Technical colleges and school workshops teach robotics on a training table. They need a five-axis desktop arm with a two-finger gripper that students can program, watch and stop safely. We make teaching sets and sell them through school-equipment dealers, who also do the repairs, so a dealer must be able to change any drive part or circuit board with hand tools.

Students command and read each axis on its own. They change the hand for another tool without any tools. Pressing the table's latching stop button ends all motion, and the arm keeps its position count and its grip. With the power off, a loaded arm must not sink. It works indoors, dry, in 90-minute lessons of repeated pick and place.

We have a general machine shop, printers and an assembly bench, and buy in castings, sheet work, mouldings, gears, springs, circuit boards and finishing.

| Item | Target or limit |
|---|---|
| Volume | 100 a year |
| Payload | 300 g between the fingers, in any pose |
| Working area | half circle in front, 200 to 400 mm from the turning axis, gripping 20 mm above the table |
| Width of workpiece | up to 45 mm |
| Slowest axis | 45°/s |
| Mass | at most 6 kg |
| Base, with sockets | within 300 x 200 mm |
| Supply | 12 V, 180 W, from the table |
| Housed in the base | computer 85 x 56 mm, its ports reachable; controller 102 x 53 mm |
| Table fixing | M5: six holes 35° apart on a 147 mm circle about the turning axis, symmetrical about the front; two more 40 mm behind the axis, 73.5 mm to each side |

**Design reasoning**

**Reach first, then torque**

The far edge of the working area sets the link lengths. I put the shoulder 253 mm above the table, with 190 mm to the elbow, 205 mm on to the wrist and 139 mm from there to the middle of the jaws. With the upper arm level and the rest in one line down to a grip 20 mm above the table, the reach is 190 + √(344² − 233²) = 443 mm. Links 20 mm shorter each would give 395 mm and miss the edge. Near the base, the elbow bends 100° and the hand leans back 30°, which brings the grip to about 170 mm.

The worst load is the whole arm level. I estimate 0.95 kg of upper arm at 0.10 m, 0.97 kg of forearm at 0.27 m, 0.32 kg of hand at 0.45 m and the 0.3 kg load at 0.534 m. That makes 0.66 kg m, or 6.5 N m at the shoulder.

**Staying put without power**

An arm that must not sink needs brakes or gears that can't be driven backwards. Spur or planetary gearmotors would need a brake at least at the shoulder and the elbow. Worm gearmotors hold by themselves and draw no current while they hold, which also helps in a long lesson. They turn the corner too: can and encoder together are 65 mm long, and only 54 mm is free between the upper arm's plates, so an inline motor on the joint's axis doesn't fit.

The worm motor gives 2.5 N m at 30 rpm, too little for the shoulder directly. A belt from 14 to 42 teeth triples it, and with 95% efficiency I have 7.1 N m. The belt also lets the shoulder motor sit low in the turret, 123 mm below the joint. Waist and elbow use the same motor and ratio, so the dealer stocks one motor for three axes. I consider moving the elbow motor down into the turret as well. Its 0.35 kg sits only about 75 mm from the shoulder and costs 0.26 N m, which doesn't justify a second belt stage.

| Axis | Needed, N m | Rated, N m | Drive |
|---|---|---|---|
| Waist | 1.2, to reach 60°/s in 0.2 s | 7.1 | worm, belt 3:1 |
| Shoulder | 6.5 | 7.1 | worm, belt 3:1 |
| Elbow | 2.6 | 7.1 | worm, belt 3:1 |
| Roll | 0.58, hand bent sideways | 0.75 | 313:1 gearmotor, gears 17:45 |
| Wrist | 0.58 | 1.0 | small worm, belt 2:1 |

The roll is the exception. A worm motor there would lie across the forearm, and even the small one reaches 71 mm from its shaft where 40 mm is free between the plates. A 20 mm inline gearmotor lies along the forearm instead. The load asks 0.58 / 2.65, a little over 0.2 N m, of its gearbox. I expect it to take about 0.4 N m to drive back, and that has to be measured.

**Plates inside, shells outside**

Moulded shells could carry the load themselves, but then plastic would have to hold bearing seats to hundredths of a millimetre under constant belt pull. I use pairs of 6061 aluminium plates on spacers and screw ABS covers to them. Stress doesn't set the plate thickness: even with the whole 6.5 N m in one plate, the upper arm's windows see under 10 MPa. The 4 mm is there for the M3 threads that take covers, boards and bearing caps. The lighter front forearm and wrist have 3 mm plates.

The waist carries the same 6.5 N m as a tilting moment. Its hollow spindle runs in two 6805 bearings with centres 23 mm apart, so the moment puts about 6.5 / 0.023 = 283 N on each. The belt runs 14 mm below the lower one and at peak adds 323 x 37 / 23 = 520 N there. With some belt tension on top, the sum is about a third of its static rating. Shoulder and elbow turn on 12 mm stainless shafts in 6801 bearings. The driven pulleys are bolted to the links, so the shafts carry no drive torque.

Each axis has a steel pin that meets metal just beyond its programmed range. At the waist the drive's peak of 10.3 N m puts 380 N on a 4 mm pin at 27 mm radius. With a 6 mm lever that is about 360 MPa before any momentum, so this pin is hardened.

**A hand that students can swap**

The hand clicks onto two sprung hooks and comes off when both side buttons are pressed. Four tapered pins stand 8 mm out and enter before the 4 mm plug, so a crooked push doesn't bend contacts. A hobby servo turns two geared sectors, and outer links keep the jaws parallel from shut to 50 mm. At the servo's continuous 0.5 N m each jaw presses with 0.5 / (2 x 0.0285) = 8.8 N. With rubber faces and friction of 0.5, the pair holds 8.8 N against a weight of 2.9 N.

**One cable through five joints**

Separate wires from the base to every motor and encoder would crowd the joints. Each axis gets its own drive board, and the boards are chained by CAN, so one bus cable runs up the arm. It passes through the waist spindle (4 mm cable, 11.4 mm inside the liner) and the roll spindle (3 mm in 5.4 mm), and crosses the other joints in slack loops. The waist board has a separate lead.

The stop button opens a MOSFET and a relay in series in the motor supply. Logic and servo stay live, which keeps the count and the grip. The course's controller sits on a deck in the box behind the waist, and the computer hangs under it, with its end row of ports at an opening in the rear wall.

**Making a hundred a year**

Plates are laser cut, then drilled, tapped and reamed in jigs, so a changed outline needs no new tool. Blocks and large pulleys are milled; spindles, housings and shafts are turned. Moulding pays best where one cavity serves both sides of the arm, so the turret, upper arm, front forearm and wrist covers are each one shape used twice, 200 a year. They need 1° of draft, and where core and cavity shut on each other the window edges lean 3°, which shows. The rear forearm covers are a left and a right, so I print and paint them. The gripper's frame and the tool box are printed too; its flat links and fingers are cut from acetal sheet.

**Building and opening it**

The base plate, with its boards and pillars, goes under the shell. The deck is built up aside with the waist's bearings and drive, set on the pillars and covered by the lid. Turret and upper arm go together from the belt side across, because an endless belt must go on while one side is open. The elbow is built aside and slid onto the shoulder shaft, and the far turret plate closes the joint. Roll and front forearm follow as one unit. The belts' motors slide in slots to tension them before the arm's covers go on; wrist and gripper come last.

**Check against the brief**

- Volume: every process here can run at 100 sets a year; the six moulds, with those for the base's shell and lid, are not costed.
- Payload: to be tested first, with weighed parts. The rated torque covers holding and steady lifting, but the 9% in hand at the shoulder is no more than my masses may be out. Reaching 45°/s in 0.2 s adds about 0.9 N m, which draws on the drive's peak. The belt then pulls about 220 N, and 323 N at a stall; its maker has to confirm both.
- Working area: met for reach, 170 to 443 mm for the 200 to 400 asked, with 270° at the waist for the half circle. With the middle of the jaws 20 mm up, their tips clear the table by only 1 to 3 mm, so sag and play are to be tested there. Straight down, the hand reaches only from about 245 to 380 mm; outside that it leans.
- Workpiece: met, the jaws open to 50 mm for 45.
- Speed: met on rated speed; 30 rpm / 3 is 60°/s, and I run the shoulder at 45°/s.
- Mass: about 5.1 kg by estimate, above my 4.6 kg budget but under 6 kg; to be weighed.
- Base: met, 270 x 166 mm with the supply socket, within 300 x 200.
- Supply: met; about 9 A at rated torques and 12.9 A with every drive at its limit, of 15 A.
- Each axis on its own: met; each of the five has its own drive board and encoder.
- Table holes: met; six for M5, 35° apart on the 147 mm circle, and two 40 mm behind the axis, 73.5 mm to each side.
- Course boards: both fit, but only the computer's end row of ports can be reached from outside. That is a miss: before release, short extension leads must bring the side ports for screen and sound to sockets in the base's wall, and room for them has to be found; the power inlet stays unused, as the base feeds the computer from inside.
- Stop: met by the circuit for the five axes. The servo stays live, so its board must hold the last position; to be tested on the first arm.
- No sinking: the four worm gears are bought as self-locking, and the shoulder's has to hold 6.5 / 3 = 2.2 N m. That hold and the roll's are to be tested; an axis that creeps needs a brake.
- Tool change by hand: to be tested; I expect a push of about 40 N.
- Lessons of 90 minutes: to be tested for heat under the closed covers. Dry indoor use asks for no seals.
- Repair with hand tools: met for motors, belts, pulleys, gears and all circuit boards, which come off with screws, though a new shoulder or elbow belt means taking off the far turret plate and the elbow. The bearings are pressed in, so spare ones must come already pressed into their housing, cap, bulkhead or plate, which is held by screws. A ribbon soldered into the controller would call for an iron, so it has a plug, and spare controllers come with the pin header soldered in. Upright, header and plug would stand about 2.5 + 14 = 16.5 mm above the board, where the lid leaves 12.4 mm. An angled header lays the plug flat, 5.4 mm high.

One weak spot stays open. The encoders sit on the motors' tails, so play in gears and belts goes unmeasured. What it comes to at the jaws must be worked out before release; if it uses up the 1 to 3 mm above the table, the jaws need shorter tips.

Two others can hurt a student and must go before release. The gripper's teeth and the belts at shoulder and elbow can be touched. They need screwed-on guards, to be worked out around the moving links, which may cost some travel. If the supply fails altogether, the servo no longer presses on the workpiece, which can then fall. A spring must press each jaw shut with more than 2.9 / (2 x 0.5) = 2.9 N, its margin to be tested, and the servo then opens against it; where it fits among the moving links has to be worked out.

None of the changes that I ask for before release is in the model yet: it lacks the extension leads and their sockets, the guards and the jaw springs.

design.py (build123d, millimetres) builds the pieces and their assembly, and ends with product, the parts list, where each made piece names the folder of its shop programs. Its other words: bodies: what moves as one, the first standing still; joins: how the copies of a body hold; joints: a tree, each at 0 in the pose drawn; after: joints that move first; holds_by: the pair that keeps a setting, or hand, or load; stops: copies that meet at the end of a range; loops: pins that close a linkage; couples: gears, screws, belts and cables; springs: their two ends; cables: drawn only; order: each copy with the way it comes from, and how far; show: about six seconds of the product at work; stands: false if it is held, hung or bolted down; mounted: what a wall, door or bench holds; comes_out: pulls right out; carries: the load of its use; yearly: how many are made in a year; spec: the ratings, loads, sizes and flows of such a product; drives: what moves each axis; tools: tool points with their payload. Part 1 of 4:

FILE: design.py
"""Five-axis desktop teaching arm with a servo gripper.

Each link has its own axes: x along the link, y across it toward the belts, z up from it.
An aluminium frame carries the load; plastic covers are screwed to it.
"""

import math

from build123d import *


# ---------------------------------------------------------------- axes and pose
SHOULDER_Z, UPPER_ARM, FOREARM, ROLL_SEAM = 253, 190, 205, 116
UPPER_RISE, ELBOW_BEND, WRIST_RISE = 60, 85, 21
# Each axis from the straight arm (the shoulder's rise, the elbow's and the wrist's fall), and where its stop pin meets metal
RANGE = {"waist": (-135, 135), "shoulder": (0, 135), "elbow": (-88, 100), "roll": (-150, 150), "wrist": (-90, 90)}
END = {"waist": (-138, 138), "shoulder": (-0.5, 138), "elbow": (-90, 102), "roll": (-153, 153), "wrist": (-91.5, 91.5)}
# A home switch closes at one end of the range and stays closed up to the stop, so the search has one direction; it leads away from the table
HOME = {"waist": RANGE["waist"][1], "shoulder": RANGE["shoulder"][1], "elbow": RANGE["elbow"][0], "roll": RANGE["roll"][1], "wrist": RANGE["wrist"][0]}
PLATE, THIN_PLATE = 4, 3
CLEAR = {2.2: 2.6, 2.5: 2.9, 3: 3.4, 4: 4.5, 5: 5.5}
PILOT = {2.2: 1.7, 2.9: 2.3}  # for screws that cut their own thread
SEAM, SINK_D, BOSS_D = 0.15, 6.5, 9.5  # half the gap between two covers; their screw wells

DRAFT, BOSS_ROOT = math.tan(math.radians(1)), 0.5  # of the moulded covers
END_DRAFT, MOUTH_LAND = 0.6 * DRAFT, 0.8  # of their open ends; how far inside such an end its bevel begins
SHUT_OFF = math.tan(math.radians(3))  # the lean of a window's edge, where core and cavity shut on each other

# ---------------------------------------------------------------- base
BASE_WALL, LID_SEAM, LID_TOP, LID_EDGE = 3, 65.5, 96, 13
FOOT_PLAN, SEAM_PLAN, TOP_PLAN = (70, 182, 28), (67, 179, 25), (66, 178, 24)  # radius, length behind the axis, corner
TOE_CIRCLE, TOE_R, TOE_STEP, SIDE_TOE, TOE_WELL = 73.5, 9.5, 35, -40, 9.3
TOE_RISE, TOE_LEAN = [(10.9, 0), (-9, 43)], (SEAM_PLAN[0] - FOOT_PLAN[0], 0, LID_SEAM)
LID_SCREWS = [(x, s * 61) for x in (-51, -112) for s in (1, -1)]
LID_HOLE = 120  # lets the lid lift over the turret's frame
PILLAR, LOBE_R, PLATE_GAP = 66, 7, 0.4  # the base plate reaches under each toe with a lobe
DECK_Z = PLATE + PILLAR
DECK_R, DECK_HALF, DECK_BACK = 58, 55, 166
PILLARS = [(51, 0), (0, 51), (0, -51), (-97, -24), (-97, 49)]
TUBE_OUT, TUBE_D, REAR_TUBE, RIB = 57, 8, -153, 1.4  # the bosses for the base plate
FLOOR_SLOTS = [((-138, 0), 5, 76), ((-62, -27), 4, 50), ((2, 0), 5, 78)]  # lighten the base plate: middle, count and length
HOUSING_Z, HOUSING_H, HOUSING_D, HOUSING_FLANGE, HOUSING_BOLT_R = 64, 30, 46, 65, 27.5
SPINDLE_Z, SPINDLE_BORE, SPINDLE_NECK, SPINDLE_HEAD, SPINDLE_PILOT = 62, 13, 28.5, 58, 40
SPINDLE_BOLT_R, FOOT_BOLT_R = 9.5, 24.5
PORT_WINDOW = (14, 55, 47)  # middle, width and sill of the computer's ports in the rear wall
SUPPLY_AT, SWITCH_AT, STOP_AT = (-28, 45), (28, 32), (0, 32)  # in the rear wall

# ---------------------------------------------------------------- turret
TURRET_R, TURRET_Z, TURRET_TOP_R, TURRET_EDGE, TURRET_SEAM, COVER_WALL = 66, 96.8, 36, 7, 0.4, 2.5
TURRET_SCOOP = [(36, 215), (37, 192), (41, 167), (47.5, 143), (57, 123), (66, 109), (74, 98)]
TURRET_PAD = [(138, 46), (160, 43.5), (180, 40.5), (200, 38.7), (222, 38.3)]  # height, half depth
WINDOW_HALF, WINDOW_SILL = 32, 220
TURRET_IN, FOOT_Z, FOOT_H, FOOT_HALF, FOOT_SCREW_X, FOOT_PIN_X = 34, 99, 8, 30, 24.5, 17
FOOT_MID = FOOT_Z + FOOT_H / 2
TURRET_SCREWS = [(s * x, z) for x, z in ((35, FOOT_MID), (24, 235)) for s in (1, -1)]
TURRET_TIE = (17.5, 216)
TURRET_BOARD_Z = 160

# ---------------------------------------------------------------- upper arm
UPPER_START, UPPER_RADII, UPPER_EDGE, CHEEK_R, CHEEK_IN, CHEEK_ROOT = 39, (55.4, 58.9), 12, 38.5, 26, 157
UPPER_SIDE = [(30, 35.5), (120, 35.5), (160, 36.5), (UPPER_ARM, CHEEK_R)]
UPPER_IN, UPPER_CROWN = 27, 0.2
UPPER_MOUTH = (36, 32.75)  # where the bevel inside the open end runs out: from the seam, and half the room's height there
UPPER_SCREWS = [(x, s * z) for x, z in ((65, 29), (172, 21.5)) for s in (1, -1)]
UPPER_TIES = [(50, 24), (50, -24), (146, 0)]
UPPER_BOARD_X = 108

# ---------------------------------------------------------------- forearm
FOREARM_R, FOREARM_WALL, ROLL_GAP, REAR_IN, REAR_HALF = 35, 2, 0.4, 20, 22
REAR_TOP = [(30, 32.5), (98, 32.5), (122, 38)]
REAR_END = [(36.5, 36), (39.5, 14), (39.5, 0), (41, -12), (45.7, -36)]
REAR_SCREWS = [(x, s * 18.5) for x in (48, 87) for s in (1, -1)]
REAR_SEAT = 27.5
BULKHEAD, BULKHEAD_X, BULKHEAD_SCREW_Z = 6, (93, 109), 12
ROLL_MODULE, ROLL_TEETH, ROLL_FACE, ROLL_HUB, ROLL_PLAY = 0.6, (17, 45), 4.3, 5, 0.05
ROLL_CENTRES = ROLL_MODULE * sum(ROLL_TEETH) / 2
ROLL_BORE, ROLL_FLANGE, ROLL_FLANGE_D, ROLL_HOME_R = 7, 3, 52, 17.5
ROLL_NUT, ROLL_TAIL, ROLL_THREAD = (14, 4), 5, (1, 6)  # across flats and height; the spindle behind its bearings; pitch and length
BULKHEAD_PINS = [(-17.5, s * 15) for s in (1, -1)]  # dowels that line the two bearing seats up
FRONT_TOP = [(110, 41), (127, 35), (144, 30.5), (160, 26.5), (180, 24), (FOREARM, 23.5)]
FRONT_SIDE = [(110, 41), (123, 35), (136, 29), (150, 25), (168, 22.6), (190, 22)]
FRONT_EDGE, FRONT_IN, FRONT_NOSE, PAIR_FLOOR = 6, 16, 19, 3
YOKE_X, YOKE_NOTCH = ROLL_SEAM + ROLL_FLANGE, (8, 13, 3.2)
YOKE_BAR, YOKE_Z, YOKE_BOLT_Y, YOKE_SCREW_X, FRONT_SCREW_X = (14, 8), 21, 4.5, 122.3, 129.6
RAIL, RAIL_TOP_HOLES, RAIL_SIDE_HOLES = (24, 9, 5), (-9, 7), (-4, 2)
REAR_RAIL, FRONT_RAIL = (63, -9), (152, 16.5)  # middle and top of each rail

# ---------------------------------------------------------------- wrist and tool
EAR_R, EAR_IN, EAR_OUT, EAR_PLATE_R, EAR_PLATE_HALF = 20.5, 23, 30, 18.3, 19.5
WRIST_BACK, TOOL_FACE, TOOL_W, TOOL_H, TOOL_CORNER = 25, 41, 56, 48, 6
WRIST_MOUTH, WRIST_RIB = (23.5, 22), 3  # where the bevel inside the open end runs out; the rib beside the back wall
WRIST_SCREWS = [(17.3, 14), (17.3, -14), (-15.5, 0)]
STUB_D, STUB_FLANGE, STUB_BOLT_R, STUB_PILOT, WRIST_HOME_R = 8, 24, 8.8, 5, 14.5  # the screws pass outside the bearing's flange
WRIST_BAR, WRIST_BAR_AT, PEG_Y, BACK_SCREW_Y = (8, 6), (34, 15), 10, 4.8
BUTTON_X, BUTTON_H, BUTTON_Y, BUTTON_TRAVEL = (27.3, 37.9), 13, (10, 29), 3
BUTTON_HEEL = (2.6, 5)  # thick and long; it slides on the wrist's back, so that a push on the hook's nose can't cock the button
DISH_R, DISH_AT = 40, (31, 27.3)  # the hollow for a fingertip round each button, and its deepest point
HOOK_Y, HOOK_BARB, HOOK_WEDGE = (15, 18.5), 2, 0.35  # the barb's wedge locks itself and takes up the tool's play
HOOK_NOSE, HOOK_RAMP, HOOK_LEAD, WINDOW_LEAD = 5.6, 25, 1.5, 1  # the nose's length and angle; chamfers of hooks and windows
PEG, PEG_TIP = (5.5, 8), (2.5, 4)  # tapered locating pins, which enter before the plug
SPRING_D, SPRING_WIRE, SPRING_FITTED, SPRING_FREE = 7, 0.7, 24, 30
PLUG, PLUG_Z, PLUG_PLAY, PEG_HOLE = (14, 5), 7.5, (0.2, 0.3), 5.8  # play a side in the wrist and in the tool
TOOL_LAYERS, TOOL_WALL, TOOL_FLOOR, TOOL_SEAM = (6.5, 16, 3), 2.4, 3, 0.4
TOOL_SCREWS = [(a * 22.5, b * 18.5) for a in (1, -1) for b in (1, -1)]
TOOL_SLOT = (5.5, 12, 4)  # along the box, wide, long
TOOL_FRONT = TOOL_FACE + sum(TOOL_LAYERS)
PIVOT_X, FRAME_Z, FRAME_T, LINK_T, LINK_GAP, LINK_W = 83.5, 6, 5, 3, 0.15, 7.5
SECTOR_MODULE, SECTOR_TEETH, SECTOR_T = 1.5, 17, 4
SECTOR_Y, LINK_Y = SECTOR_MODULE * SECTOR_TEETH / 2, 35.5
CRANK, LINK_KNEE = (28, 5.25), (7.5, 6.7)
PIVOT_HOLE, BUSH_D, BUSH_BORE = 4.5, 4.46, 3.1  # reamed holes on brass bushes
HORN_R, HORN_ANGLE = 7.7, 60
JAW, JAW_AT, JAW_SCREWS, TONGUE = (36, 20, 13), (27.5, 5.9), (16.5, 35.5), (40, 1.3, 9.5)  # from the sector's pin
JAW_PAD, JAW_CORNER, JAW_TOE = 1, 3.5, 0.5  # rubber faces, toed in by more than the pivots' play splays them
SERVO, SERVO_AXIS, SERVO_TOP, SERVO_FLANGE_Z, SERVO_HOLES = (40, 20, 35.5), 10, 5.7, 0, (48, 10)  # standard servo

# ---------------------------------------------------------------- drives
BELT_PITCH, BELT_W, BELT_LAND, BELT_BACK = 5, 15, 0.57, 1.17  # HTD 5M
GROOVE_D, GROOVE_IN, GROOVE_FLANK, GROOVE_TIP = 3.2, 1.13, 6, 0.5  # its groove: round bottom, that centre inside the pitch circle, flank angle, tip radius
PULLEY_TEETH, PULLEY_W, PULLEY_HUB, PULLEY_HUB_D, PULLEY_BOLT_R = 42, 17.5, 2.5, 22, 26
PULLEY_WINDOW_D, PULLEY_WINDOW_R, WAIST_RECESS = 16, 19.8, (28, 4)
PINION_TEETH, PINION_W, PINION_Z = 14, 18, 4.3
SHORT_BELT, LONG_BELT = 295, 390
FINE_PITCH, FINE_W, FINE_LAND, FINE_BACK, FINE_GROOVE = 3, 6, 0.381, 0.89, (1.8, 0.65, 9, 0.25)  # 3GT, good for 120 N at this width
FINE_TEETH, FINE_BELT, FINE_Y, WHEEL_W = (16, 32), 195, -12.2, 6.5
MOTOR_HOLES = [(x, s * 14) for x in (-11, 29) for s in (1, -1)]  # 5840 worm gearmotor
CAN_D, CAN_Z = 31, -12.5  # its motor's can
MOTOR_POSTS = [(x, s * 26) for x in (-10, 32) for s in (1, -1)]
POST, SLOT_TRAVEL, WAIST_MOTOR_Y, SHOULDER_MOTOR_X = 26, 4, -22.5, -4
WRIST_MOTOR_HOLES, WRIST_MOTOR_T = [(x, s * 9) for x in (-9, 24) for s in (1, -1)], 21  # JGY-370 worm gearmotor
FINE_TRAVEL = 2  # of that motor in its slots
ROLL_MOTOR_D, ROLL_MOTOR_HOLES, ROLL_MOTOR_BOSS, ROLL_MOTOR_SHAFT = 20, 15, 7.1, 4  # 20 mm gearmotor
ROLL_MOTOR_L = (21, 25, 6.5)  # its gearbox, its 130 motor and its encoder
B6805, B6801, MF128 = (25, 28.8, 37, 7), (12, 14.9, 21, 5), (8, 9.6, 12, 3.5)  # bore, inner ring, outside, width
SHAFT_D, SLEEVE_D, CAP_SPIGOT, CAP_FLANGE, CAP_BOLT_R, BEARING_LIP = 12, 15, 25, 42, 17, 18
TIE_D, POST_D, TAP_DEPTH, REAM_PAST = 10, 8, 8, 1
LEAD_IN, PRESS, SLIP = 0.4, 0.015, 0.02  # chamfer of a fit; by how much a bearing's seat is tight and a shaft loose
JOURNAL = SHAFT_D - SLIP
DRAW = 0.3  # a shaft ends so far short of its inner rings, which its screws then clamp
BIG_SEAT, SMALL_SEAT, WRIST_SEAT = B6805[2] - PRESS, B6801[2] - PRESS, MF128[2] - 0.01
CABLE_HOLE, CABLE_HOLE_AT = 12, (149.5, 13)  # in the upper arm's plates
BUS_D, TIE_STRAP, SHOULDER_TIED, ELBOW_TIED = 4, (2.5, 0.9), (90.5, 200), (76, -20)  # how far along and round each motor the bus is tied
TIED_R, GRIP_AT = (CAN_D + BUS_D) / 2, (27.5, -4.7)  # a rubber sleeve grips it between the elbow pulleys
HOME_R, WAIST_HOME_R, HALL, MAGNET, GLUE = 26, 27.5, (5, 8), (4, 2), 0.1

# ---------------------------------------------------------------- dowels ISO 2338 m6, pressed into reamed holes, and stops
FOOT_PIN, BULKHEAD_PIN = (4, 10), (4, 20)
# Each turret plate sits on one dowel and one diamond pin, whose lands stand across the line between them and take up 0.09 in their distance
DIAMOND_HEAD, DIAMOND = 3.98, (2.8, 5.5)  # the head's diameter, and the diagonals of its relief
DIAMOND_SHANK = (5, 5.8)  # p6, and wider than the plate's hole, so that the plate keeps the pin in
WAIST_PIN, WAIST_PIN_R, WAIST_PIN_DEPTH, STOP_HEAD = (4, 16), 27, 8.5, 7  # a hardened one, p6, in the pulley; it meets the heads of two M4 screws under the deck
JOINT_PIN, JOINT_PIN_R, SHOULDER_PIN_AT, ELBOW_PIN_AT = (6, 10), 18, 285, 180  # in the outer plates; they run in slots of the inner ones
ROLL_PIN, ROLL_PIN_R, ROLL_TRACK = (3, 6), 13.3, 2.5  # in the spindle's flange; it runs in a groove of the front bulkhead, so deep
WRIST_PIN, TRACK_PLAY = (4, 10), 0.25  # in the far ear; it runs in a slot of the far front plate

# ---------------------------------------------------------------- boards
PCB, BOARD_LIFT = 1.6, 5
DRIVE_BOARD, DRIVE_HOLES = (54, 40), [(a * 9, b * 16) for a in (1, -1) for b in (1, -1)]
SMALL_BOARD, SMALL_HOLES = (34, 30), [(x, -11) for x in RAIL_TOP_HOLES]
TOOL_BOARD, TOOL_BOARD_HOLES, TOOL_BOARD_X = (41, 32), [(0, -8.5), (0, 8.5)], 50
MOTHERBOARD, MOTHER_HOLES, MOTHER_AT = (64, 100), [(a * 28, b * 46) for a in (1, -1) for b in (1, -1)], (-138, 0, PLATE + BOARD_LIFT)
CONTROLLER_HOLES = [(24.1, -36.8), (-24.1, -35.6), (-24.1, 39.4), (24.1, 45.7)]  # Arduino Mega, parts up, USB toward -y
COMPUTER_HOLES = [(x, s * 24.5) for x in (39, -19) for s in (1, -1)]  # Raspberry Pi, 58 x 49
CONTROLLER_X, COMPUTER_X, WAIST_BOARD_AT = -136.5, -131.5, (-48, 22)
# The mouth of each socket on its board
MOTHER_SOCKETS = {
    "supply": (-8, -4, 16), "switch": (-25, 6, 8.6), "stop": (-25, 14, 7.6), "controller": (28.5, -20, 7.6), "computer": (5, -45.5, 8.6),
    "arm": (32, 11, 5.3), "waist": (32, 31, 5.3),
}
DRIVE_SOCKETS = {"in": (-27, 10, 5.3), "out": (27, 10, 5.3), "motor": (27, -8.5, 4.6), "home": (0, 20, 4)}
SMALL_SOCKETS = {"in": (-17, 0, 3.2), "out": (17, 3.5, 3.2), "motor": (17, -9.6, 3.1), "home": (-13.5, 11.2, 5.9)}
TOOL_SOCKETS = {"plug": (PLUG_Z, 0, 0), "servo": (-9, 3, 2.9), "program": (20.5, 0, 3.1)}

UP = (Align.CENTER, Align.CENTER, Align.MIN)
DOWN = (Align.CENTER, Align.CENTER, Align.MAX)
FLIP = Rot(180, 0, 0)


# ================================================================ helpers
def ring(radius, count, start=0):
    return [(radius * math.cos(a := math.radians(start + 360 * k / count)), radius * math.sin(a)) for k in range(count)]


def polar(radius, angle):
    return ring(radius, 1, angle)[0]


def moved(points, x, y=0):
    return [(a + x, b + y) for a, b in points]


def pitch_r(teeth, pitch):
    return teeth * pitch / (2 * math.pi)


def centres(length, big, small):
    """The centre distance at which a belt of this length is taut."""
    c = length / 3
    for _ in range(20):
        lean = math.asin((big - small) / c)
        c = (length - math.pi * (big + small) - 2 * lean * (big - small)) / (2 * math.cos(lean))
    return c


def inset(points, wall):
    """A falling or rising side line, one wall further in."""
    out = []
    for k, (x, y) in enumerate(points):
        way = (Vector(points[min(k + 1, len(points) - 1)]) - Vector(points[max(k - 1, 0)])).normalized()
        out.append((x + wall * way.Y, y - wall * way.X))
    return out


def at_side(y):
    """The sketch plane of a link's side view, at this distance from its middle; outward is a negative extrusion."""
    return Plane.XZ.offset(-y)


def bores(points, d, start, depth, plane=Plane.XY, mode=Mode.SUBTRACT):
    """Round holes (or bosses) in the part that is being built."""
    with BuildSketch(plane.offset(start)) as rounds:
        with Locations(*points):
            Circle(d / 2)
    extrude(rounds.sketch, amount=depth, mode=mode)


def side_bores(points, d, y, depth, mode=Mode.SUBTRACT):
    bores(points, d, -y, -depth, Plane.XZ, mode)


def tapped(plane, points, d, depth):
    """Blind tapped holes into the face at this plane: the thread, then the rest of the tap drill with its point."""
    core = {3: 2.5, 4: 3.3, 5: 4.2}[d] / 2
    end = depth + 0.6 * d
    with BuildPart() as hole:
        with BuildSketch(Plane.XZ):
            Polygon((0, 0), (0, -end - 0.6 * core), (core, -end), (core, -depth), (d / 2, -depth), (d / 2, 0), align=None)
        revolve(axis=Axis.Z)
    add([plane * Pos(*p) * hole.part for p in points], mode=Mode.SUBTRACT)


def reamed(plane, points, d, depth):
    """Blind holes for dowels into the face at this plane, with a lead-in; the drill's point lies beyond the depth."""
    end = depth + REAM_PAST
    hole = turned([(0, 0), (0, -end - 0.3 * d), (d, -end), (d, -LEAD_IN), (d + 2 * LEAD_IN, 0)])
    add([plane * Pos(*p) * hole for p in points], mode=Mode.SUBTRACT)


def countersunk(points, d, top, turn=Rot()):
    """Through holes for ISO 10642 screws, from the face at this height."""
    with Locations(*[Pos(x, y, top) * turn for x, y in points]):
        CounterSinkHole(CLEAR[d] / 2, 1.12 * d, counter_sink_angle=90)


def fit_bore(point, d, thickness):
    """A reamed hole through a plate, with a lead-in at each face."""
    mouth = d + 2 * LEAD_IN
    add(Pos(*point) * turned([(0, 0), (mouth, 0), (d, LEAD_IN), (d, thickness - LEAD_IN), (mouth, thickness), (0, thickness)]), mode=Mode.SUBTRACT)


def stop_track(radius, pin, first, last):
    """The arc slot whose ends a stop pin meets at these two angles."""
    spare = math.degrees(TRACK_PLAY / radius)
    with BuildSketch(mode=Mode.PRIVATE) as track:
        with BuildLine() as middle:
            CenterArc((0, 0), radius, first + spare, last - first - 2 * spare)
        SlotArc(middle.edge(), pin[0] + 2 * TRACK_PLAY)
    return track.sketch


def turned(profile):
    """A solid of revolution about z from (diameter, z) corners."""
    with BuildPart() as part:
        with BuildSketch(Plane.XZ):
            with BuildLine():
                Polyline([(d / 2, z) for d, z in profile], close=True)
            make_face()
        revolve(axis=Axis.Z)
    return part.part


def creases(part, on_drum):
    """The edges along which a scoop breaks through a limb's round side."""
    faces = part.faces()
    return [e for e in part.edges() if all(on_drum(e @ t) for t in (0.1, 0.5, 0.9)) and sum(e in f.edges() for f in faces) == 2]


def gear_outline(module, teeth, play):
    """Involute teeth of 20 degrees, the first on +x."""
    r = module * teeth / 2
    base, root, tip = r * math.cos(math.radians(20)), r - 1.25 * module, r + module
    involute = lambda radius: math.tan(a := math.acos(min(base / radius, 1))) - a
    half = lambda radius: (math.pi * module / 2 - play) / (2 * r) + involute(r) - involute(radius)
    spot = lambda radius, a: (radius * math.cos(a), radius * math.sin(a))
    low, step = max(base, root), 2 * math.pi / teeth
    with BuildSketch() as wheel:
        with BuildLine():
            for k in range(teeth):
                for s in (-1, 1):
                    ThreePointArc(*[spot(x, k * step + s * half(x)) for x in (low, (low + tip) / 2, tip)])
                    if low > root:
                        Line(*[spot(x, k * step + s * half(low)) for x in (root, low)])
                Line(*[spot(tip, k * step + s * half(tip)) for s in (-1, 1)])
                Line(spot(root, k * step + half(low)), spot(root, (k + 1) * step - half(low)))
        make_face()
    return wheel.sketch


PULLEY_R, PINION_R = pitch_r(PULLEY_TEETH, BELT_PITCH), pitch_r(PINION_TEETH, BELT_PITCH)
FINE_PINION_R, FINE_WHEEL_R = (pitch_r(z, FINE_PITCH) for z in FINE_TEETH)
SHORT_CENTRES, LONG_CENTRES = (centres(length, PULLEY_R, PINION_R) for length in (SHORT_BELT, LONG_BELT))
WAIST_MOTOR = (-math.sqrt(SHORT_CENTRES**2 - WAIST_MOTOR_Y**2), WAIST_MOTOR_Y)
SHOULDER_MOTOR = (SHOULDER_MOTOR_X, SHOULDER_Z - math.sqrt(LONG_CENTRES**2 - SHOULDER_MOTOR_X**2))
ELBOW_MOTOR_X = UPPER_ARM - SHORT_CENTRES
WRIST_MOTOR_X = FOREARM - centres(FINE_BELT, FINE_WHEEL_R, FINE_PINION_R)
WAIST_POSTS = moved(MOTOR_POSTS, *WAIST_MOTOR)
SHOULDER_POSTS = moved([(y, x) for x, y in MOTOR_POSTS], *SHOULDER_MOTOR)
ELBOW_POSTS = [(ELBOW_MOTOR_X - x, y) for x, y in MOTOR_POSTS]
PULLEY_BOLTS, CAP_BOLTS, STUB_BOLTS = ring(PULLEY_BOLT_R, 3, 60), ring(CAP_BOLT_R, 3), ring(STUB_BOLT_R, 3, 60)
HOUSING_BOLTS, FOOT_BOLTS, SPINDLE_BOLTS = (ring(r, 4, 45) for r in (HOUSING_BOLT_R, FOOT_BOLT_R, SPINDLE_BOLT_R))
FOOT_SCREWS, FOOT_PINS = ([(s * x, FOOT_MID) for s in (1, -1)] for x in (FOOT_SCREW_X, FOOT_PIN_X))
# Home switches, their magnets and stop pins, each on its own link
ELBOW_MAGNET_AT, WRIST_MAGNET_AT = 120, 25
WAIST_SWITCH, WAIST_MAGNET = polar(WAIST_HOME_R, 180), polar(WAIST_HOME_R, 180 - HOME["waist"])
SHOULDER_SWITCH, SHOULDER_MAGNET = (0, SHOULDER_Z - HOME_R), polar(HOME_R, 270 - HOME["shoulder"])
ELBOW_SWITCH, ELBOW_MAGNET = moved([polar(HOME_R, ELBOW_MAGNET_AT - HOME["elbow"])], UPPER_ARM)[0], polar(HOME_R, ELBOW_MAGNET_AT)
ROLL_SWITCH, ROLL_MAGNET = polar(ROLL_HOME_R, 180), polar(ROLL_HOME_R, 180 - HOME["roll"])
WRIST_SWITCH, WRIST_MAGNET = moved([polar(WRIST_HOME_R, WRIST_MAGNET_AT - HOME["wrist"])], FOREARM)[0], polar(WRIST_HOME_R, WRIST_MAGNET_AT)
STOP_SCREWS = [polar(WAIST_PIN_R, end + math.copysign(2 * math.degrees(math.asin((WAIST_PIN[0] + STOP_HEAD) / 4 / WAIST_PIN_R)), end)) for end in END["waist"]]
SHOULDER_STOP, ELBOW_STOP = moved([polar(JOINT_PIN_R, SHOULDER_PIN_AT)], 0, SHOULDER_Z)[0], moved([polar(JOINT_PIN_R, ELBOW_PIN_AT)], UPPER_ARM)[0]
WAIST_STOP, ROLL_STOP, WRIST_STOP = (WAIST_PIN_R, 0), (ROLL_PIN_R, 0), (WRIST_HOME_R, 0)
YOKE_BOLTS = [(a * YOKE_Z, b * YOKE_BOLT_Y) for a in (1, -1) for b in (1, -1)]
FRONT_SCREWS = [(FRONT_SCREW_X, s * YOKE_Z) for s in (1, -1)]
YOKE_SCREWS = [(YOKE_SCREW_X, s * YOKE_Z) for s in (1, -1)]
WRIST_MOTOR_REAR, SCREW_PAIR = moved(WRIST_MOTOR_HOLES[:2], WRIST_MOTOR_X), moved(WRIST_MOTOR_HOLES[2:], WRIST_MOTOR_X)
BULKHEAD_SCREWS = [(x + BULKHEAD / 2, s * BULKHEAD_SCREW_Z) for x in BULKHEAD_X for s in (1, -1)]
BAR_SCREWS = [(WRIST_BAR_AT[0], s * WRIST_BAR_AT[1]) for s in (1, -1)]
PEGS = [(a * PEG_Y, b * WRIST_BAR_AT[1]) for a in (1, -1) for b in (1, -1)]
BACK_SCREWS = [(s * BACK_SCREW_Y, s * WRIST_BAR_AT[1]) for s in (1, -1)]
SERVO_MID = -SECTOR_Y - SERVO_AXIS + SERVO[0] / 2
SERVO_SCREWS = [(PIVOT_X + a * SERVO_HOLES[1] / 2, SERVO_MID + b * SERVO_HOLES[0] / 2) for a in (1, -1) for b in (1, -1)]
TURRET_BOARD_HOLES = moved([(y, x) for x, y in DRIVE_HOLES], 0, TURRET_BOARD_Z)


def rail_screws(rail):
    return [(rail[0] + x, rail[1] - RAIL[2] / 2) for x in RAIL_SIDE_HOLES]


FRONT_TOES = [Rot(0, 0, (k - 2.5) * TOE_STEP) * Pos(TOE_CIRCLE, 0) for k in range(6)]
SIDE_TOES = [Pos(SIDE_TOE, s * TOE_CIRCLE) * Rot(0, 0, 90 * s) for s in (1, -1)]
TUBES = [place * Pos(TUBE_OUT, 0) for s in (1, -1) for place in (Rot(0, 0, s * TOE_STEP), Pos(REAR_TUBE, 0) * Rot(0, 0, 90 * s))]
TABLE_BOLTS, FLOOR_SCREWS = ([(p.position.X, p.position.Y) for p in places] for places in (FRONT_TOES + SIDE_TOES, TUBES))


def wall_place(y, z):
    """A place on the leaning rear wall of the base, z pointing out of it."""
    lean = (FOOT_PLAN[1] - SEAM_PLAN[1]) / LID_SEAM
    return Plane((lean * z - FOOT_PLAN[1], y, z), (0, 1, 0), (-1, 0, lean))


WALL_HOLES = [(wall_place(*SUPPLY_AT), 21.25), (wall_place(*SWITCH_AT), 16.25), (wall_place(*STOP_AT), 8.2)]


# ================================================================ covers
def base_body(low, high, z0, z1, wall=0.0):
    """The drum and the box behind it, between two plans."""
    with BuildPart() as body:
        for z, (r, back, corner) in ((z0, low), (z1, high)):
            with BuildSketch(Plane.XY.offset(z)) as plan:
                Circle(r - wall)
                Rectangle(back - wall, 2 * (r - wall), align=(Align.MAX, Align.CENTER))
                fillet(plan.vertices().group_by(Axis.X)[0], corner - wall)
        loft(ruled=True)
    return body.part


def lid_bosses(height, width):
    """Above or below the lid's seam, narrowing downward."""
    with BuildSketch(Plane.XY.offset(LID_SEAM)) as bosses:
        with Locations(*[(x, y + math.copysign(5, y)) for x, y in LID_SCREWS]):
            SlotCenterToCenter(10, width, rotation=90)
    extrude(bosses.sketch, amount=height, taper=-math.copysign(0.6, height), mode=Mode.SUBTRACT)


def upright_well(d, z, top):
    return turned([(0, z), (d, z), (d + 1.2 * DRAFT * (top - z), top), (0, top)])


def lobes(play):
    """The base plate's tongue under a toe."""
    with BuildSketch() as lobe:
        with BuildLine():
            nose = CenterArc((0, 0), LOBE_R + play, 0, 65)
            Polyline(nose @ 1, (-11, 11.5 + play), (-11, 0))
            mirror(about=Plane.XZ)
        make_face()
    return [place * lobe.sketch for place in FRONT_TOES + SIDE_TOES]


def toe(root, way):
    """A bolt's boss; its flank runs out into the wall at root, in this direction."""
    with BuildPart() as boss:
        with BuildSketch():
            with BuildLine():
                nose = CenterArc((0, 0), TOE_R, 0, 75)
                blend = Spline(nose @ 1, root, tangents=(nose % 1, way))
                Polyline(blend @ 1, (-14, root[1]), (-14, 0))
                mirror(about=Plane.XZ)
            make_face()
        extrude(amount=45, dir=TOE_LEAN)
        with BuildSketch(Plane.XZ):
            Polygon((-17, 0), *TOE_RISE, (-17, TOE_RISE[1][1]), align=None)
        extrude(amount=20, both=True, mode=Mode.INTERSECT)
        slope = boss.faces().filter_by(GeomType.PLANE).filter_by(lambda f: 0.2 < f.normal_at().Z < 0.8)[0]
        fillet(slope.edges().filter_by(lambda e: e.geom_type != GeomType.LINE), 2.5)
        add(upright_well(TOE_WELL, PLATE - 1, 45), mode=Mode.SUBTRACT)
        fillet(boss.edges(Select.LAST).filter_by(GeomType.ELLIPSE), 0.85)
    return boss.part


def shell_room():
    """Open above and below; four tubes, each tied to the wall by a rib, take the base plate's screws."""
    with BuildPart() as tube:
        with BuildSketch(Plane.XY.offset(PLATE)):
            Circle(TUBE_D / 2)
            Rectangle(12, RIB, align=(Align.MIN, Align.CENTER))
        extrude(amount=LID_SEAM, taper=-0.55)
    with BuildPart() as pocket:  # cores a toe out, beside its well
        with BuildSketch() as plan:
            Polygon((-12, 6.5), (3.9, 6.5), (-1.3, 8.8), (-4, 11), (-6.4, 13.6), (-12, 17.5), align=None)
            fillet(plan.vertices().sort_by(Axis.X)[-1], 0.8)
        extrude(amount=40, dir=Vector(TOE_LEAN) + Vector(0, 0.7, 0))
        with BuildSketch(Plane.XZ):
            Polygon((-17, 0), *moved(TOE_RISE, -2.7), (-17, TOE_RISE[1][1]), align=None)
        extrude(amount=20, both=True, mode=Mode.INTERSECT)
    pockets = [pocket.part, pocket.part.mirror(Plane.XZ)]
    with BuildPart() as room:
        add(base_body(FOOT_PLAN, SEAM_PLAN, 0, LID_SEAM, BASE_WALL))
        add([place * p for place in FRONT_TOES + SIDE_TOES for p in pockets])
        lid_bosses(-9, 7.6)
        add([place * tube.part for place in TUBES], mode=Mode.SUBTRACT)
        for lobe in lobes(PLATE_GAP):
            extrude(lobe, amount=PLATE, dir=(0, 0, 1), taper=1)
        add([place * turned([(0, PLATE), (4, PLATE), (4, PLATE + 6), (3.5, LID_SEAM / 2), (0, LID_SEAM / 2)]) for place in TUBES])
    return room.part


def shell_moulding():
    room, front, beside = shell_room(), toe((-5.9, 17.5), (-0.36, 1)), toe((-3.65, 16), (-0.2, 1))
    with BuildPart() as shell:
        add(base_body(FOOT_PLAN, SEAM_PLAN, 0, LID_SEAM))
        add([place * front for place in FRONT_TOES] + [place * beside for place in SIDE_TOES])
        add(room, mode=Mode.SUBTRACT)
        add([Pos(*p) * upright_well(TOE_WELL, PLATE - 1, 32) for p in TABLE_BOLTS], mode=Mode.SUBTRACT)  # the table's M5 bolts bear on the base plate
        add([place * upright_well(4.6, LID_SEAM / 2, LID_SEAM) for place in TUBES], mode=Mode.SUBTRACT)
        bores(LID_SCREWS, 4, LID_SEAM, -7)
        with BuildSketch(Plane.YZ.offset(-FOOT_PLAN[1])):
            with Locations((PORT_WINDOW[0], PORT_WINDOW[2] + 30)):
                Trapezoid(PORT_WINDOW[1] + 60 * DRAFT, 30, 89, rotation=180, align=(Align.CENTER, Align.MIN))
        extrude(amount=10, mode=Mode.SUBTRACT)
    return shell.part


def make_base_shell():
    with BuildPart() as shell:
        add(shell_moulding())
        for place, d in WALL_HOLES:
            bores([(0, 0)], d, 1, -BASE_WALL - 2, place)
    return shell.part


def lid_body(wall):
    with BuildPart() as body:
        for z, (r, back, corner) in ((LID_SEAM, SEAM_PLAN), (LID_TOP - wall, TOP_PLAN)):
            with BuildSketch(Plane.XY.offset(z)) as plan:
                Rectangle(back - wall, 2 * (r - wall), align=(Align.MAX, Align.CENTER))
                fillet(plan.vertices().group_by(Axis.X)[0], corner - wall)
        loft(ruled=True)
        fillet(body.edges().group_by(Axis.Z)[-1].filter_by(lambda e: e.center().X < -1), LID_EDGE - wall)
        with Locations((0, 0, LID_SEAM)):
            Cone(SEAM_PLAN[0] - wall + 0.1, TOP_PLAN[0] - wall + 0.1, LID_TOP - wall - LID_SEAM, align=UP)  # the collar
    return body.part


def lid_room():
    with BuildPart() as room:
        add(lid_body(BASE_WALL))
        lid_bosses(40, 10)
    return room.part


def make_base_lid():
    room = lid_room()
    with BuildPart() as lid:
        add(lid_body(0))
        add(room, mode=Mode.SUBTRACT)
        bores([(0, 0)], LID_HOLE, LID_TOP, -2 * BASE_WALL)
        bores(LID_SCREWS, CLEAR[3], LID_SEAM, 3)
        add([Pos(*p) * upright_well(SINK_D, LID_SEAM + 3, LID_TOP + 1) for p in LID_SCREWS], mode=Mode.SUBTRACT)
        fillet(lid.edges(Select.LAST).filter_by(lambda e: min((e @ t).Z for t in (0, 0.5, 1)) > LID_TOP - LID_EDGE and e.geom_type == GeomType.BSPLINE), 0.8)
    return lid.part


def drafted(outline, wall, depth):
    """The near half of a moulded limb: its side view, drawn in toward the outside by the draft."""
    with BuildPart() as body:
        for y in (-12, depth):
            add(at_side(y) * outline(wall + (y - depth / 3) * DRAFT))
        loft(ruled=True)
    return body.part


def pins(points, d, y, length):
    """Drafted bosses or wells that start with this diameter at y and grow outward."""
    return [at_side(y) * Pos(*p) * Rot(180, 0, 0) * Cone(d / 2, d / 2 + length * DRAFT, length, align=UP, mode=Mode.PRIVATE) for p in points]


def wells(points, d, seat, floor):
    return pins(points, d, seat + floor, 40) + pins(points, CLEAR[3], seat, floor + 1)


def bossed(inside, bosses):
    """The room in a cover: what its bosses leave, with their roots rounded."""
    with BuildPart() as room:
        add(inside)
        add(bosses, mode=Mode.SUBTRACT)
        fillet(room.edges(Select.NEW), BOSS_ROOT)
    return room.part


def end_face(at, way, lean=END_DRAFT):
    """A cover's open end, leaning by the draft, or the end of its core; z points into the cover."""
    return Plane(at, z_dir=Vector(way) - Vector(0, lean, 0))


def mouth(end, inward, reach, half):
    """The core in an open end between flat walls: its flanks lean to shut on the cavity, and bevel the rim on the inside."""
    with BuildPart() as way_out:
        with BuildSketch(Plane.YZ.offset(end + inward * MOUTH_LAND)) as section:
            flank = [(y, half + (reach - y) * SHUT_OFF) for y in (reach + 0.5, -5)]
            Polygon(*flank, *[(y, -z) for y, z in flank[::-1]], align=None)
        extrude(amount=2, dir=(inward, 0, 0), taper=45)
        extrude(section.sketch, amount=30, dir=(-inward, 0, 0))
    return way_out.part


def moulded(body, room, openings, seam):
    with BuildPart() as cover:
        add(body)
        add(room, mode=Mode.SUBTRACT)
        split(bisect_by=at_side(seam), keep=Keep.BOTTOM)
        for opening in openings:
            add(opening, mode=Mode.SUBTRACT)
    return cover.part


def turret_outline(wall):
    top = TURRET_TOP_R - wall
    with BuildSketch() as outline:
        with BuildLine():
            scoop = Spline((top, TURRET_SCOOP[0][1]), *inset(TURRET_SCOOP, wall)[1:], tangents=((0, -1), (0.62, -0.78)))
            Polyline(scoop @ 1, ((scoop @ 1).X, 70), (0, 70))
            Line(scoop @ 0, (top, SHOULDER_Z))
            CenterArc((0, SHOULDER_Z), top, 0, 90)
            mirror(about=Plane.YZ)
        make_face()
    return outline.sketch


def turret_body(wall):
    """A drum, scooped away in front and behind and rounded over the shoulder."""
    r = TURRET_R - wall
    with BuildPart() as body:
        add(drafted(turret_outline, wall, 75))
        Cylinder(r, 300, align=UP, rotation=(0, 0, -90), mode=Mode.INTERSECT)
        split(bisect_by=at_side(0), keep=Keep.BOTTOM)
        fillet(creases(body.part, lambda p: abs(math.hypot(p.X, p.Y) - r) < 0.01 and p.Z > 100 and p.Y > 1), TURRET_EDGE - wall)
        for z, half in TURRET_PAD:
            with BuildSketch(Plane.XY.offset(z)):
                with BuildLine():
                    x, y = half - wall, 42 - wall
                    FilletPolyline((x, 0), (x - y * DRAFT, y), (y * DRAFT - x, y), (-x, 0), radius=22 - wall)
                    Line((-x, 0), (x, 0))
                make_face()
        loft()
        split(bisect_by=end_face((0, 0, TURRET_Z - 2 * wall), (0, 0, 1), SHUT_OFF if wall else END_DRAFT))
    return body.part


def turret_room():
    return bossed(turret_body(COVER_WALL), pins(TURRET_SCREWS, BOSS_D, TURRET_IN + PLATE, 40))


def turret_window():
    with BuildPart() as window:
        with BuildSketch(Plane.YZ):
            Polygon((0, WINDOW_SILL - WINDOW_HALF * SHUT_OFF), (WINDOW_HALF, WINDOW_SILL), (WINDOW_HALF, 320), (0, 320), align=None)
        extrude(amount=100, both=True)
    return window.part


def turret_wells():
    return wells(TURRET_SCREWS, SINK_D, TURRET_IN + PLATE, 4)


def make_turret_cover():
    return moulded(turret_body(0), turret_room(), [turret_window(), *turret_wells()], TURRET_SEAM)


def upper_outline(wall):
    with BuildSketch() as outline:
        with BuildLine():
            top = Spline([(x, z - wall) for x, z in UPPER_SIDE], tangents=((1, 0), (1, 0)))
            CenterArc((UPPER_ARM, 0), CHEEK_R - wall, 0, 90)
            Line((UPPER_SIDE[0][0], 0), top @ 0)
            mirror(about=Plane.XZ)
        make_face()
    return outline.sketch


def upper_body(wall):
    """A slightly tapered and crowned drum, flattened above and below and rounded about the elbow."""
    first, last = UPPER_START - 7, UPPER_ARM + 50
    r0, r1 = (r - wall for r in UPPER_RADII)
    with BuildPart() as body:
        add(drafted(upper_outline, wall, 66))
        with BuildSketch():
            with BuildLine():
                flank = Spline((first, -r0), ((first + last) / 2, -(r0 + r1) / 2 - UPPER_CROWN), (last, -r1))
                Polyline(flank @ 1, (last, 0), (first, 0), flank @ 0)
            make_face()
        revolve(axis=Axis.X, mode=Mode.INTERSECT)
        fillet(creases(body.part, lambda p: flank.distance_to((p.X, -math.hypot(p.Y, p.Z), 0)) < 0.01 and p.X > first + 1), UPPER_EDGE - wall)
        split(bisect_by=end_face((UPPER_START - 2 * wall, 0, 0), (1, 0, 0)))
    return body.part


def upper_room():
    inside, way_out = bossed(upper_body(COVER_WALL), pins(UPPER_SCREWS, BOSS_D, UPPER_IN + PLATE, 40)), mouth(UPPER_START, 1, *UPPER_MOUTH)
    with BuildPart() as room:
        add([inside, way_out])
        split(bisect_by=end_face((UPPER_START - 4, 0, 0), (1, 0, 0), SHUT_OFF))
    return room.part


def upper_window():
    with BuildPart() as window:
        with BuildSketch():
            Polygon((CHEEK_ROOT - CHEEK_IN * SHUT_OFF, 0), (260, 0), (260, CHEEK_IN), (CHEEK_ROOT, CHEEK_IN), align=None)
        extrude(amount=70, both=True)
    return window.part


def upper_wells():
    return wells(UPPER_SCREWS, SINK_D, UPPER_IN + PLATE, 4)


def make_upper_cover():
    return moulded(upper_body(0), upper_room(), [upper_window(), *upper_wells()], SEAM)


def rear_body(wall):
    """A drum with a flat above and below that runs out before the roll seam."""
    first, r = REAR_TOP[0][0] + 1 - wall / 4, FOREARM_R - wall
    with BuildPart() as body:
        with BuildSketch(Plane.XZ):
            with BuildLine():
                top = FilletPolyline([(x, z - wall) for x, z in REAR_TOP], radius=40)
                Line((REAR_TOP[0][0], 0), top @ 0)
                Line(top @ 1, (REAR_TOP[-1][0], 0))
                mirror(about=Plane.XZ)
            make_face()
        extrude(amount=40, both=True)
        with BuildSketch(Plane.YZ.offset(first)):
            with Locations(Rot(0, 0, 180)):
                Circle(r)
        extrude(amount=ROLL_SEAM - ROLL_GAP + wall - first, mode=Mode.INTERSECT)
        fillet(creases(body.part, lambda p: abs(math.hypot(p.Y, p.Z) - r) < 0.01 and first + 1 < p.X < ROLL_SEAM - 2), 16 - wall)
    return body.part


def make_near_rear_cover():
    seat = REAR_IN + PLATE
    with BuildPart() as room:
        add(rear_body(FOREARM_WALL))
        side_bores(REAR_SCREWS, BOSS_D, seat, 20)
    with BuildPart() as cover:
        add(rear_body(0))
        add(room.part, mode=Mode.SUBTRACT)
        split(bisect_by=at_side(SEAM), keep=Keep.BOTTOM)
        with BuildSketch(Plane.XZ):
            Polygon(*REAR_END, (20, REAR_END[-1][1]), (20, REAR_END[0][1]), align=None)
        extrude(amount=40, both=True, mode=Mode.SUBTRACT)
        side_bores(REAR_SCREWS, CLEAR[3], seat, 4)
        side_bores(REAR_SCREWS, SINK_D, REAR_SEAT, 20)
    return cover.part


def make_far_rear_cover():
    with BuildPart() as cover:
        add(mirror(make_near_rear_cover(), Plane.XZ, mode=Mode.PRIVATE))
    return cover.part


def front_outline(wall):
    nose = FRONT_TOP[-1][1] - wall
    with BuildSketch() as outline:
        with BuildLine():
            top = Spline(*inset(FRONT_TOP, wall)[:-1], (FOREARM, nose), tangents=((1, -0.35), (1, 0)))
            CenterArc((FOREARM, 0), nose, 0, 90)
            Line(((top @ 0).X, 0), top @ 0)
            mirror(about=Plane.XZ)
        make_face()
    return outline.sketch


def front_body(wall):
    """A drum, scooped on four sides down to the square nose that carries the wrist."""
    with BuildPart() as body:
        add(drafted(front_outline, wall, 48))
        with BuildSketch():
            with BuildLine():
                side = Spline(inset(FRONT_SIDE, wall), tangents=((1, -0.45), (1, 0)))
                Polyline(side @ 1, (FOREARM + 40, (side @ 1).Y), (FOREARM + 40, -5), ((side @ 0).X, -5), side @ 0)
            make_face()
        extrude(amount=50, both=True, mode=Mode.INTERSECT)
        fillet(body.edges().filter_by(lambda e: (e @ 0.5).X > 112 and min((e @ t).Y for t in (0, 1)) > 10), FRONT_EDGE - wall)
        with BuildSketch(Plane.YZ.offset(FRONT_TOP[0][0] + 2)):
            with Locations(Rot(0, 0, 180)):
                Circle(FOREARM_R - wall)
        extrude(amount=150, mode=Mode.INTERSECT)
        split(bisect_by=end_face((ROLL_SEAM + ROLL_GAP - 1.5 * wall, 0, 0), (1, 0, 0)))
    return body.part


def front_room():
    seat = FRONT_IN + THIN_PLATE
    return bossed(front_body(FOREARM_WALL), pins(FRONT_SCREWS, 8.5, seat, 20) + pins(SCREW_PAIR, 11, seat, 20))


def front_window():  # for the tool's cable
    with BuildPart() as window:
        with BuildSketch():
            Polygon((FOREARM + 10.8, 0), (FOREARM + 50, 0), (FOREARM + 50, 2.5), (FOREARM + 11, 2.5), align=None)
        extrude(amount=60, both=True)
    return window.part


def front_wells():
    seat = FRONT_IN + THIN_PLATE
    with BuildPart() as slotted:  # the motor's front screws slide with it
        with BuildSketch(at_side(seat)):
            with Locations(*SCREW_PAIR):
                SlotCenterToCenter(FINE_TRAVEL, CLEAR[3])
        extrude(amount=-PAIR_FLOOR - 1, taper=-1)
    stub_hole = pins([(FOREARM, 0)], 2 * WRIST_HOME_R + WRIST_PIN[0] + 1, FRONT_SIDE[-1][1] - FOREARM_WALL - 0.5, 10)  # passes the stop pin
    return wells(FRONT_SCREWS, 6.1, seat, 2) + pins(SCREW_PAIR, 8, seat + PAIR_FLOOR, 40) + [*slotted.solids(), *stub_hole]


def make_front_cover():
    return moulded(front_body(0), front_room(), [front_window(), *front_wells()], SEAM)


def ear_outline(play=0.0):
    with BuildSketch() as ear:
        with BuildLine():
            CenterArc((0, 0), EAR_PLATE_R + play, 90, 90)
            Polyline((0, EAR_PLATE_R + play), (14, EAR_PLATE_R + play), (WRIST_BACK, EAR_PLATE_HALF + play), (TOOL_FACE - 1, EAR_PLATE_HALF + play), (TOOL_FACE - 1, 0))
            mirror(about=Plane.XZ)
        make_face()
    return ear.sketch


def wrist_outline(wall):
    ear, half, face = EAR_R + 0.2 - wall, TOOL_H / 2 + 0.1 - wall, TOOL_FACE - 0.3 - 0.6 * wall
    with BuildSketch() as outline:
        with BuildLine():
            top = Spline((0, ear), (14, ear + 0.7), (28, half - 0.5), (face, half), tangents=((1, 0), (1, 0)))
            CenterArc((0, 0), ear, 90, 90)
            Line(top @ 1, (face, 0))
            mirror(about=Plane.XZ)
        make_face()
    return outline.sketch

def wrist_body():
    with BuildPart() as body:
        add(drafted(wrist_outline, 0, 36))
        with BuildSketch():
            with BuildLine():
                side = Spline((-30, EAR_OUT), (0, EAR_OUT), (17, EAR_OUT - 0.3), (31, TOOL_W / 2 + 0.3), (TOOL_FACE + 2, TOOL_W / 2), tangents=((1, 0), (1, 0)))
                Polyline(side @ 1, (TOOL_FACE + 2, -5), (-30, -5), side @ 0)
            make_face()
        extrude(amount=40, both=True, mode=Mode.INTERSECT)
        fillet(body.edges().filter_by(lambda e: (e @ 0.5).X < TOOL_FACE - 2 and min((e @ t).Y for t in (0, 1)) > EAR_IN), TOOL_CORNER - 1)
    return body.part


def wrist_room():
    seat, half, inside = EAR_IN + THIN_PLATE, TOOL_H / 2 - FOREARM_WALL, WRIST_BACK + WRIST_RIB
    way_out = mouth(TOOL_FACE, -1, *WRIST_MOUTH)
    with BuildPart() as room:
        with BuildSketch(Plane.YZ.offset(inside - 1)) as section:
            wide = half + END_DRAFT * (seat + 1)
            Polygon((-1, -wide), (seat, -half), (seat, half), (-1, wide), align=None)
            fillet(section.vertices().group_by(Axis.X)[-1], 2.2)
        extrude(amount=50)
        split(bisect_by=end_face((inside, seat, 0), (1, 0, 0)))
        extrude(at_side(seat) * ear_outline(0.2), amount=seat + 1, dir=(0, -1, 0), taper=-0.6)
        add(way_out)
    return room.part


def wrist_window():
    """The fork, in which the forearm's nose swings."""
    with BuildPart() as window:
        with BuildSketch():
            Polygon((-60, 0), (WRIST_BACK + EAR_IN * SHUT_OFF, 0), (WRIST_BACK, EAR_IN), (-60, EAR_IN), align=None)
        extrude(amount=60, both=True)
    return window.part


def wrist_wells():
    seat = EAR_IN + THIN_PLATE
    with BuildPart() as button:
        with BuildSketch(at_side(seat)):
            with Locations((sum(BUTTON_X) / 2, 0)):
                Rectangle(BUTTON_X[1] - BUTTON_X[0] + 0.5, BUTTON_H + 0.5)
        extrude(amount=-10, taper=-1)
        with Locations((DISH_AT[0], DISH_AT[1] + DISH_R, 0)):
            Sphere(DISH_R, arc_size2=-68, align=None, rotation=(-90, 0, 0))
    return wells(WRIST_SCREWS, 6.1, seat, 2) + [button.part]


def make_wrist_cover():
    return moulded(wrist_body(), wrist_room(), [wrist_window(), *wrist_wells()], SEAM)


def make_wrist_back():
    """Closes the wrist between its ears; z points at the forearm."""
    with BuildPart() as wall:
        with BuildSketch():
            Rectangle(2 * EAR_IN - 0.6, 2 * EAR_PLATE_HALF)
            SlotOverall(26, 5, rotation=90, mode=Mode.SUBTRACT)  # for the tool's cable
        extrude(amount=-FOREARM_WALL)
        bores(BACK_SCREWS, 7.6, 0, WRIST_BACK - WRIST_BAR_AT[0] + WRIST_BAR[0] / 2, mode=Mode.ADD)
        countersunk(BACK_SCREWS, 3, 0)
    return wall.part


# ================================================================ frame plates
def slots(points, angle):
    """Slots that let a motor slide along its belt, in the sketch that is being built."""
    with Locations(*points):
        SlotCenterToCenter(SLOT_TRAVEL, CLEAR[4], rotation=angle, mode=Mode.SUBTRACT)


def windows(*boxes):
    for x0, y0, x1, y1 in boxes:
        with Locations(((x0 + x1) / 2, (y0 + y1) / 2)):
            RectangleRounded(x1 - x0, y1 - y0, 4, mode=Mode.SUBTRACT)


def keyhole(radius, half, back, corner):
    with BuildSketch() as plan:
        Rectangle(back, 2 * half, align=(Align.MAX, Align.CENTER))
        fillet(plan.vertices().group_by(Axis.X)[0], corner)
        Circle(radius)
    return plan.sketch


def make_base_plate():
    """Closes the shell from below; the table's bolts clamp its lobes."""
    r, back, corner = (size - BASE_WALL - PLATE_GAP for size in FOOT_PLAN)
    tongues = lobes(0)
    with BuildPart() as plate:
        with BuildSketch():
            add(keyhole(r, r, back, corner))
            add(tongues)
            for middle, count, length in FLOOR_SLOTS:
                with Locations(middle), GridLocations(13, 0, count, 1):
                    SlotOverall(length, 8, rotation=90, mode=Mode.SUBTRACT)
        extrude(amount=PLATE)
        bores(moved(DRIVE_HOLES, *WAIST_BOARD_AT) + moved(MOTHER_HOLES, *MOTHER_AT[:2]), 3, 0, PLATE)
        bores(TABLE_BOLTS, CLEAR[5], 0, PLATE)
        countersunk(PILLARS, 4, 0, FLIP)
        countersunk(FLOOR_SCREWS, 3, 0, FLIP)
    return plate.part


def make_deck():
    with BuildPart() as plate:
        with BuildSketch():
            add(keyhole(DECK_R, DECK_HALF, DECK_BACK, 6))
            Circle(HOUSING_D / 2 + 0.15, mode=Mode.SUBTRACT)
            slots(WAIST_POSTS, math.degrees(math.atan2(WAIST_MOTOR[1], WAIST_MOTOR[0])))
            windows((-145, -29, -103.5, 33), (-86, 10, -36, 47), (-76, -42, -46, -6))
        extrude(amount=PLATE)
        bores(PILLARS + STOP_SCREWS, CLEAR[4], 0, PLATE)
        bores(HOUSING_BOLTS, 4, 0, PLATE)
        bores([WAIST_SWITCH], HALL[0] + GLUE, 0, PLATE)
        bores(moved(CONTROLLER_HOLES, CONTROLLER_X), 3, 0, PLATE)
        bores(moved(COMPUTER_HOLES, COMPUTER_X, PORT_WINDOW[0]), 2.5, 0, PLATE)
    return plate.part


def make_motor_plate():
    with BuildPart() as plate:
        with BuildSketch():
            with Locations((8.5, 0)):
                RectangleRounded(57, 62, 5)
        extrude(amount=PLATE)
        bores([(0, 0)], 12.3, 0, PLATE)
        bores(MOTOR_POSTS, CLEAR[4], 0, PLATE)
        countersunk(MOTOR_HOLES, 4, PLATE)
    return plate.part


def make_turret_plate():
    with BuildPart() as plate:
        with BuildSketch():
            with BuildLine():
                FilletPolyline((0, FOOT_Z - 1), (41, FOOT_Z - 1), (41, 125), (35.5, 165), (31, 200), (31, SHOULDER_Z), radius=4)
                CenterArc((0, SHOULDER_Z), 31, 0, 90)
                mirror(about=Plane.YZ)
            make_face()
            slots(SHOULDER_POSTS, 90)
            windows((-22, 183, 20, 209), (-10, 134, 10, 176), (-14, 108, 14, 126))
        extrude(amount=PLATE)
        fit_bore((0, SHOULDER_Z), CAP_SPIGOT, PLATE)
        fit_bore(SHOULDER_STOP, JOINT_PIN[0], PLATE)
        for pin in FOOT_PINS:
            fit_bore(pin, FOOT_PIN[0] + SLIP, PLATE)
        bores([TURRET_TIE, *FOOT_SCREWS], CLEAR[4], 0, PLATE)
        bores(TURRET_SCREWS + TURRET_BOARD_HOLES + moved(CAP_BOLTS, 0, SHOULDER_Z), 3, 0, PLATE)
        bores([SHOULDER_SWITCH], HALL[0] + GLUE, 0, PLATE)
    return plate.part


def make_upper_plate():
    with BuildPart() as plate:
        with BuildSketch() as outline:
            with BuildLine():
                CenterArc((0, 0), 31.5, 90, 90)
                Polyline((0, 31.5), (42, 31.5), (56, 32.3), (138, 32.3), (UPPER_ARM - 15, 26), (UPPER_ARM, 26))
                CenterArc((UPPER_ARM, 0), 26, 0, 90)
                mirror(about=Plane.XZ)
            make_face()
            with Locations(*moved(ring(PULLEY_BOLT_R + 1, 8)[:3] + ring(PULLEY_BOLT_R + 1, 8)[6:], UPPER_ARM)):
                Circle(5)  # the lobed rim
            fillet(outline.vertices().filter_by(lambda v: abs(math.hypot(v.X - UPPER_ARM, v.Y) - 26) < 0.3 and v.X > UPPER_ARM - 8), 2.5)
            slots(ELBOW_POSTS, 0)
            add(stop_track(JOINT_PIN_R, JOINT_PIN, *(SHOULDER_PIN_AT - end for end in END["shoulder"][::-1])), mode=Mode.SUBTRACT)
            windows((11.5, -10, 65, 10), (55, -21, 80, 21), (88, -10, 134, 10), (22, 14.5, 42, 25.5), (22, -25.5, 42, -14.5))
        extrude(amount=PLATE)
        fit_bore((0, 0), SHAFT_D, PLATE)
        fit_bore((UPPER_ARM, 0), CAP_SPIGOT, PLATE)
        fit_bore(ELBOW_STOP, JOINT_PIN[0], PLATE)
        bores([CABLE_HOLE_AT], CABLE_HOLE, 0, PLATE)
        bores(UPPER_TIES + PULLEY_BOLTS, CLEAR[4], 0, PLATE)
        bores(UPPER_SCREWS + moved(DRIVE_HOLES, UPPER_BOARD_X) + moved(CAP_BOLTS, UPPER_ARM), 3, 0, PLATE)
        bores([ELBOW_SWITCH], HALL[0] + GLUE, 0, PLATE)
        bores([SHOULDER_MAGNET], MAGNET[0] + GLUE, 0, PLATE)
    return plate.part


def make_rear_plate():
    end = BULKHEAD_X[1] + BULKHEAD
    with BuildPart() as plate:
        with BuildSketch() as outline:
            Rectangle(end, 2 * REAR_HALF, align=(Align.MIN, Align.CENTER))
            Circle(PULLEY_BOLT_R)
            with Locations(*ring(PULLEY_BOLT_R, 6)[1:]):
                Circle(5.8)  # the lobed rim
            fillet(outline.vertices().filter_by(lambda v: math.hypot(v.X, v.Y) < PULLEY_BOLT_R + 5.7 and (v.X < 9 or abs(v.Y) < REAR_HALF + 0.01) and abs(math.hypot(v.X, v.Y) - PULLEY_BOLT_R) < 0.01 or 15 < v.X < 25 and abs(abs(v.Y) - REAR_HALF) < 0.01), 2)
            windows((34, -5.5, 86, 12))
            add(stop_track(JOINT_PIN_R, JOINT_PIN, *(ELBOW_PIN_AT + end for end in END["elbow"])), mode=Mode.SUBTRACT)
        extrude(amount=PLATE)
        fit_bore((0, 0), SHAFT_D, PLATE)
        bores(PULLEY_BOLTS, CLEAR[4], 0, PLATE)
        bores(BULKHEAD_SCREWS, CLEAR[3], 0, PLATE)
        bores(rail_screws(REAR_RAIL), CLEAR[2.2], 0, PLATE)
        bores(REAR_SCREWS, 3, 0, PLATE)
        bores([ELBOW_MAGNET], MAGNET[0] + GLUE, 0, PLATE)
    return plate.part
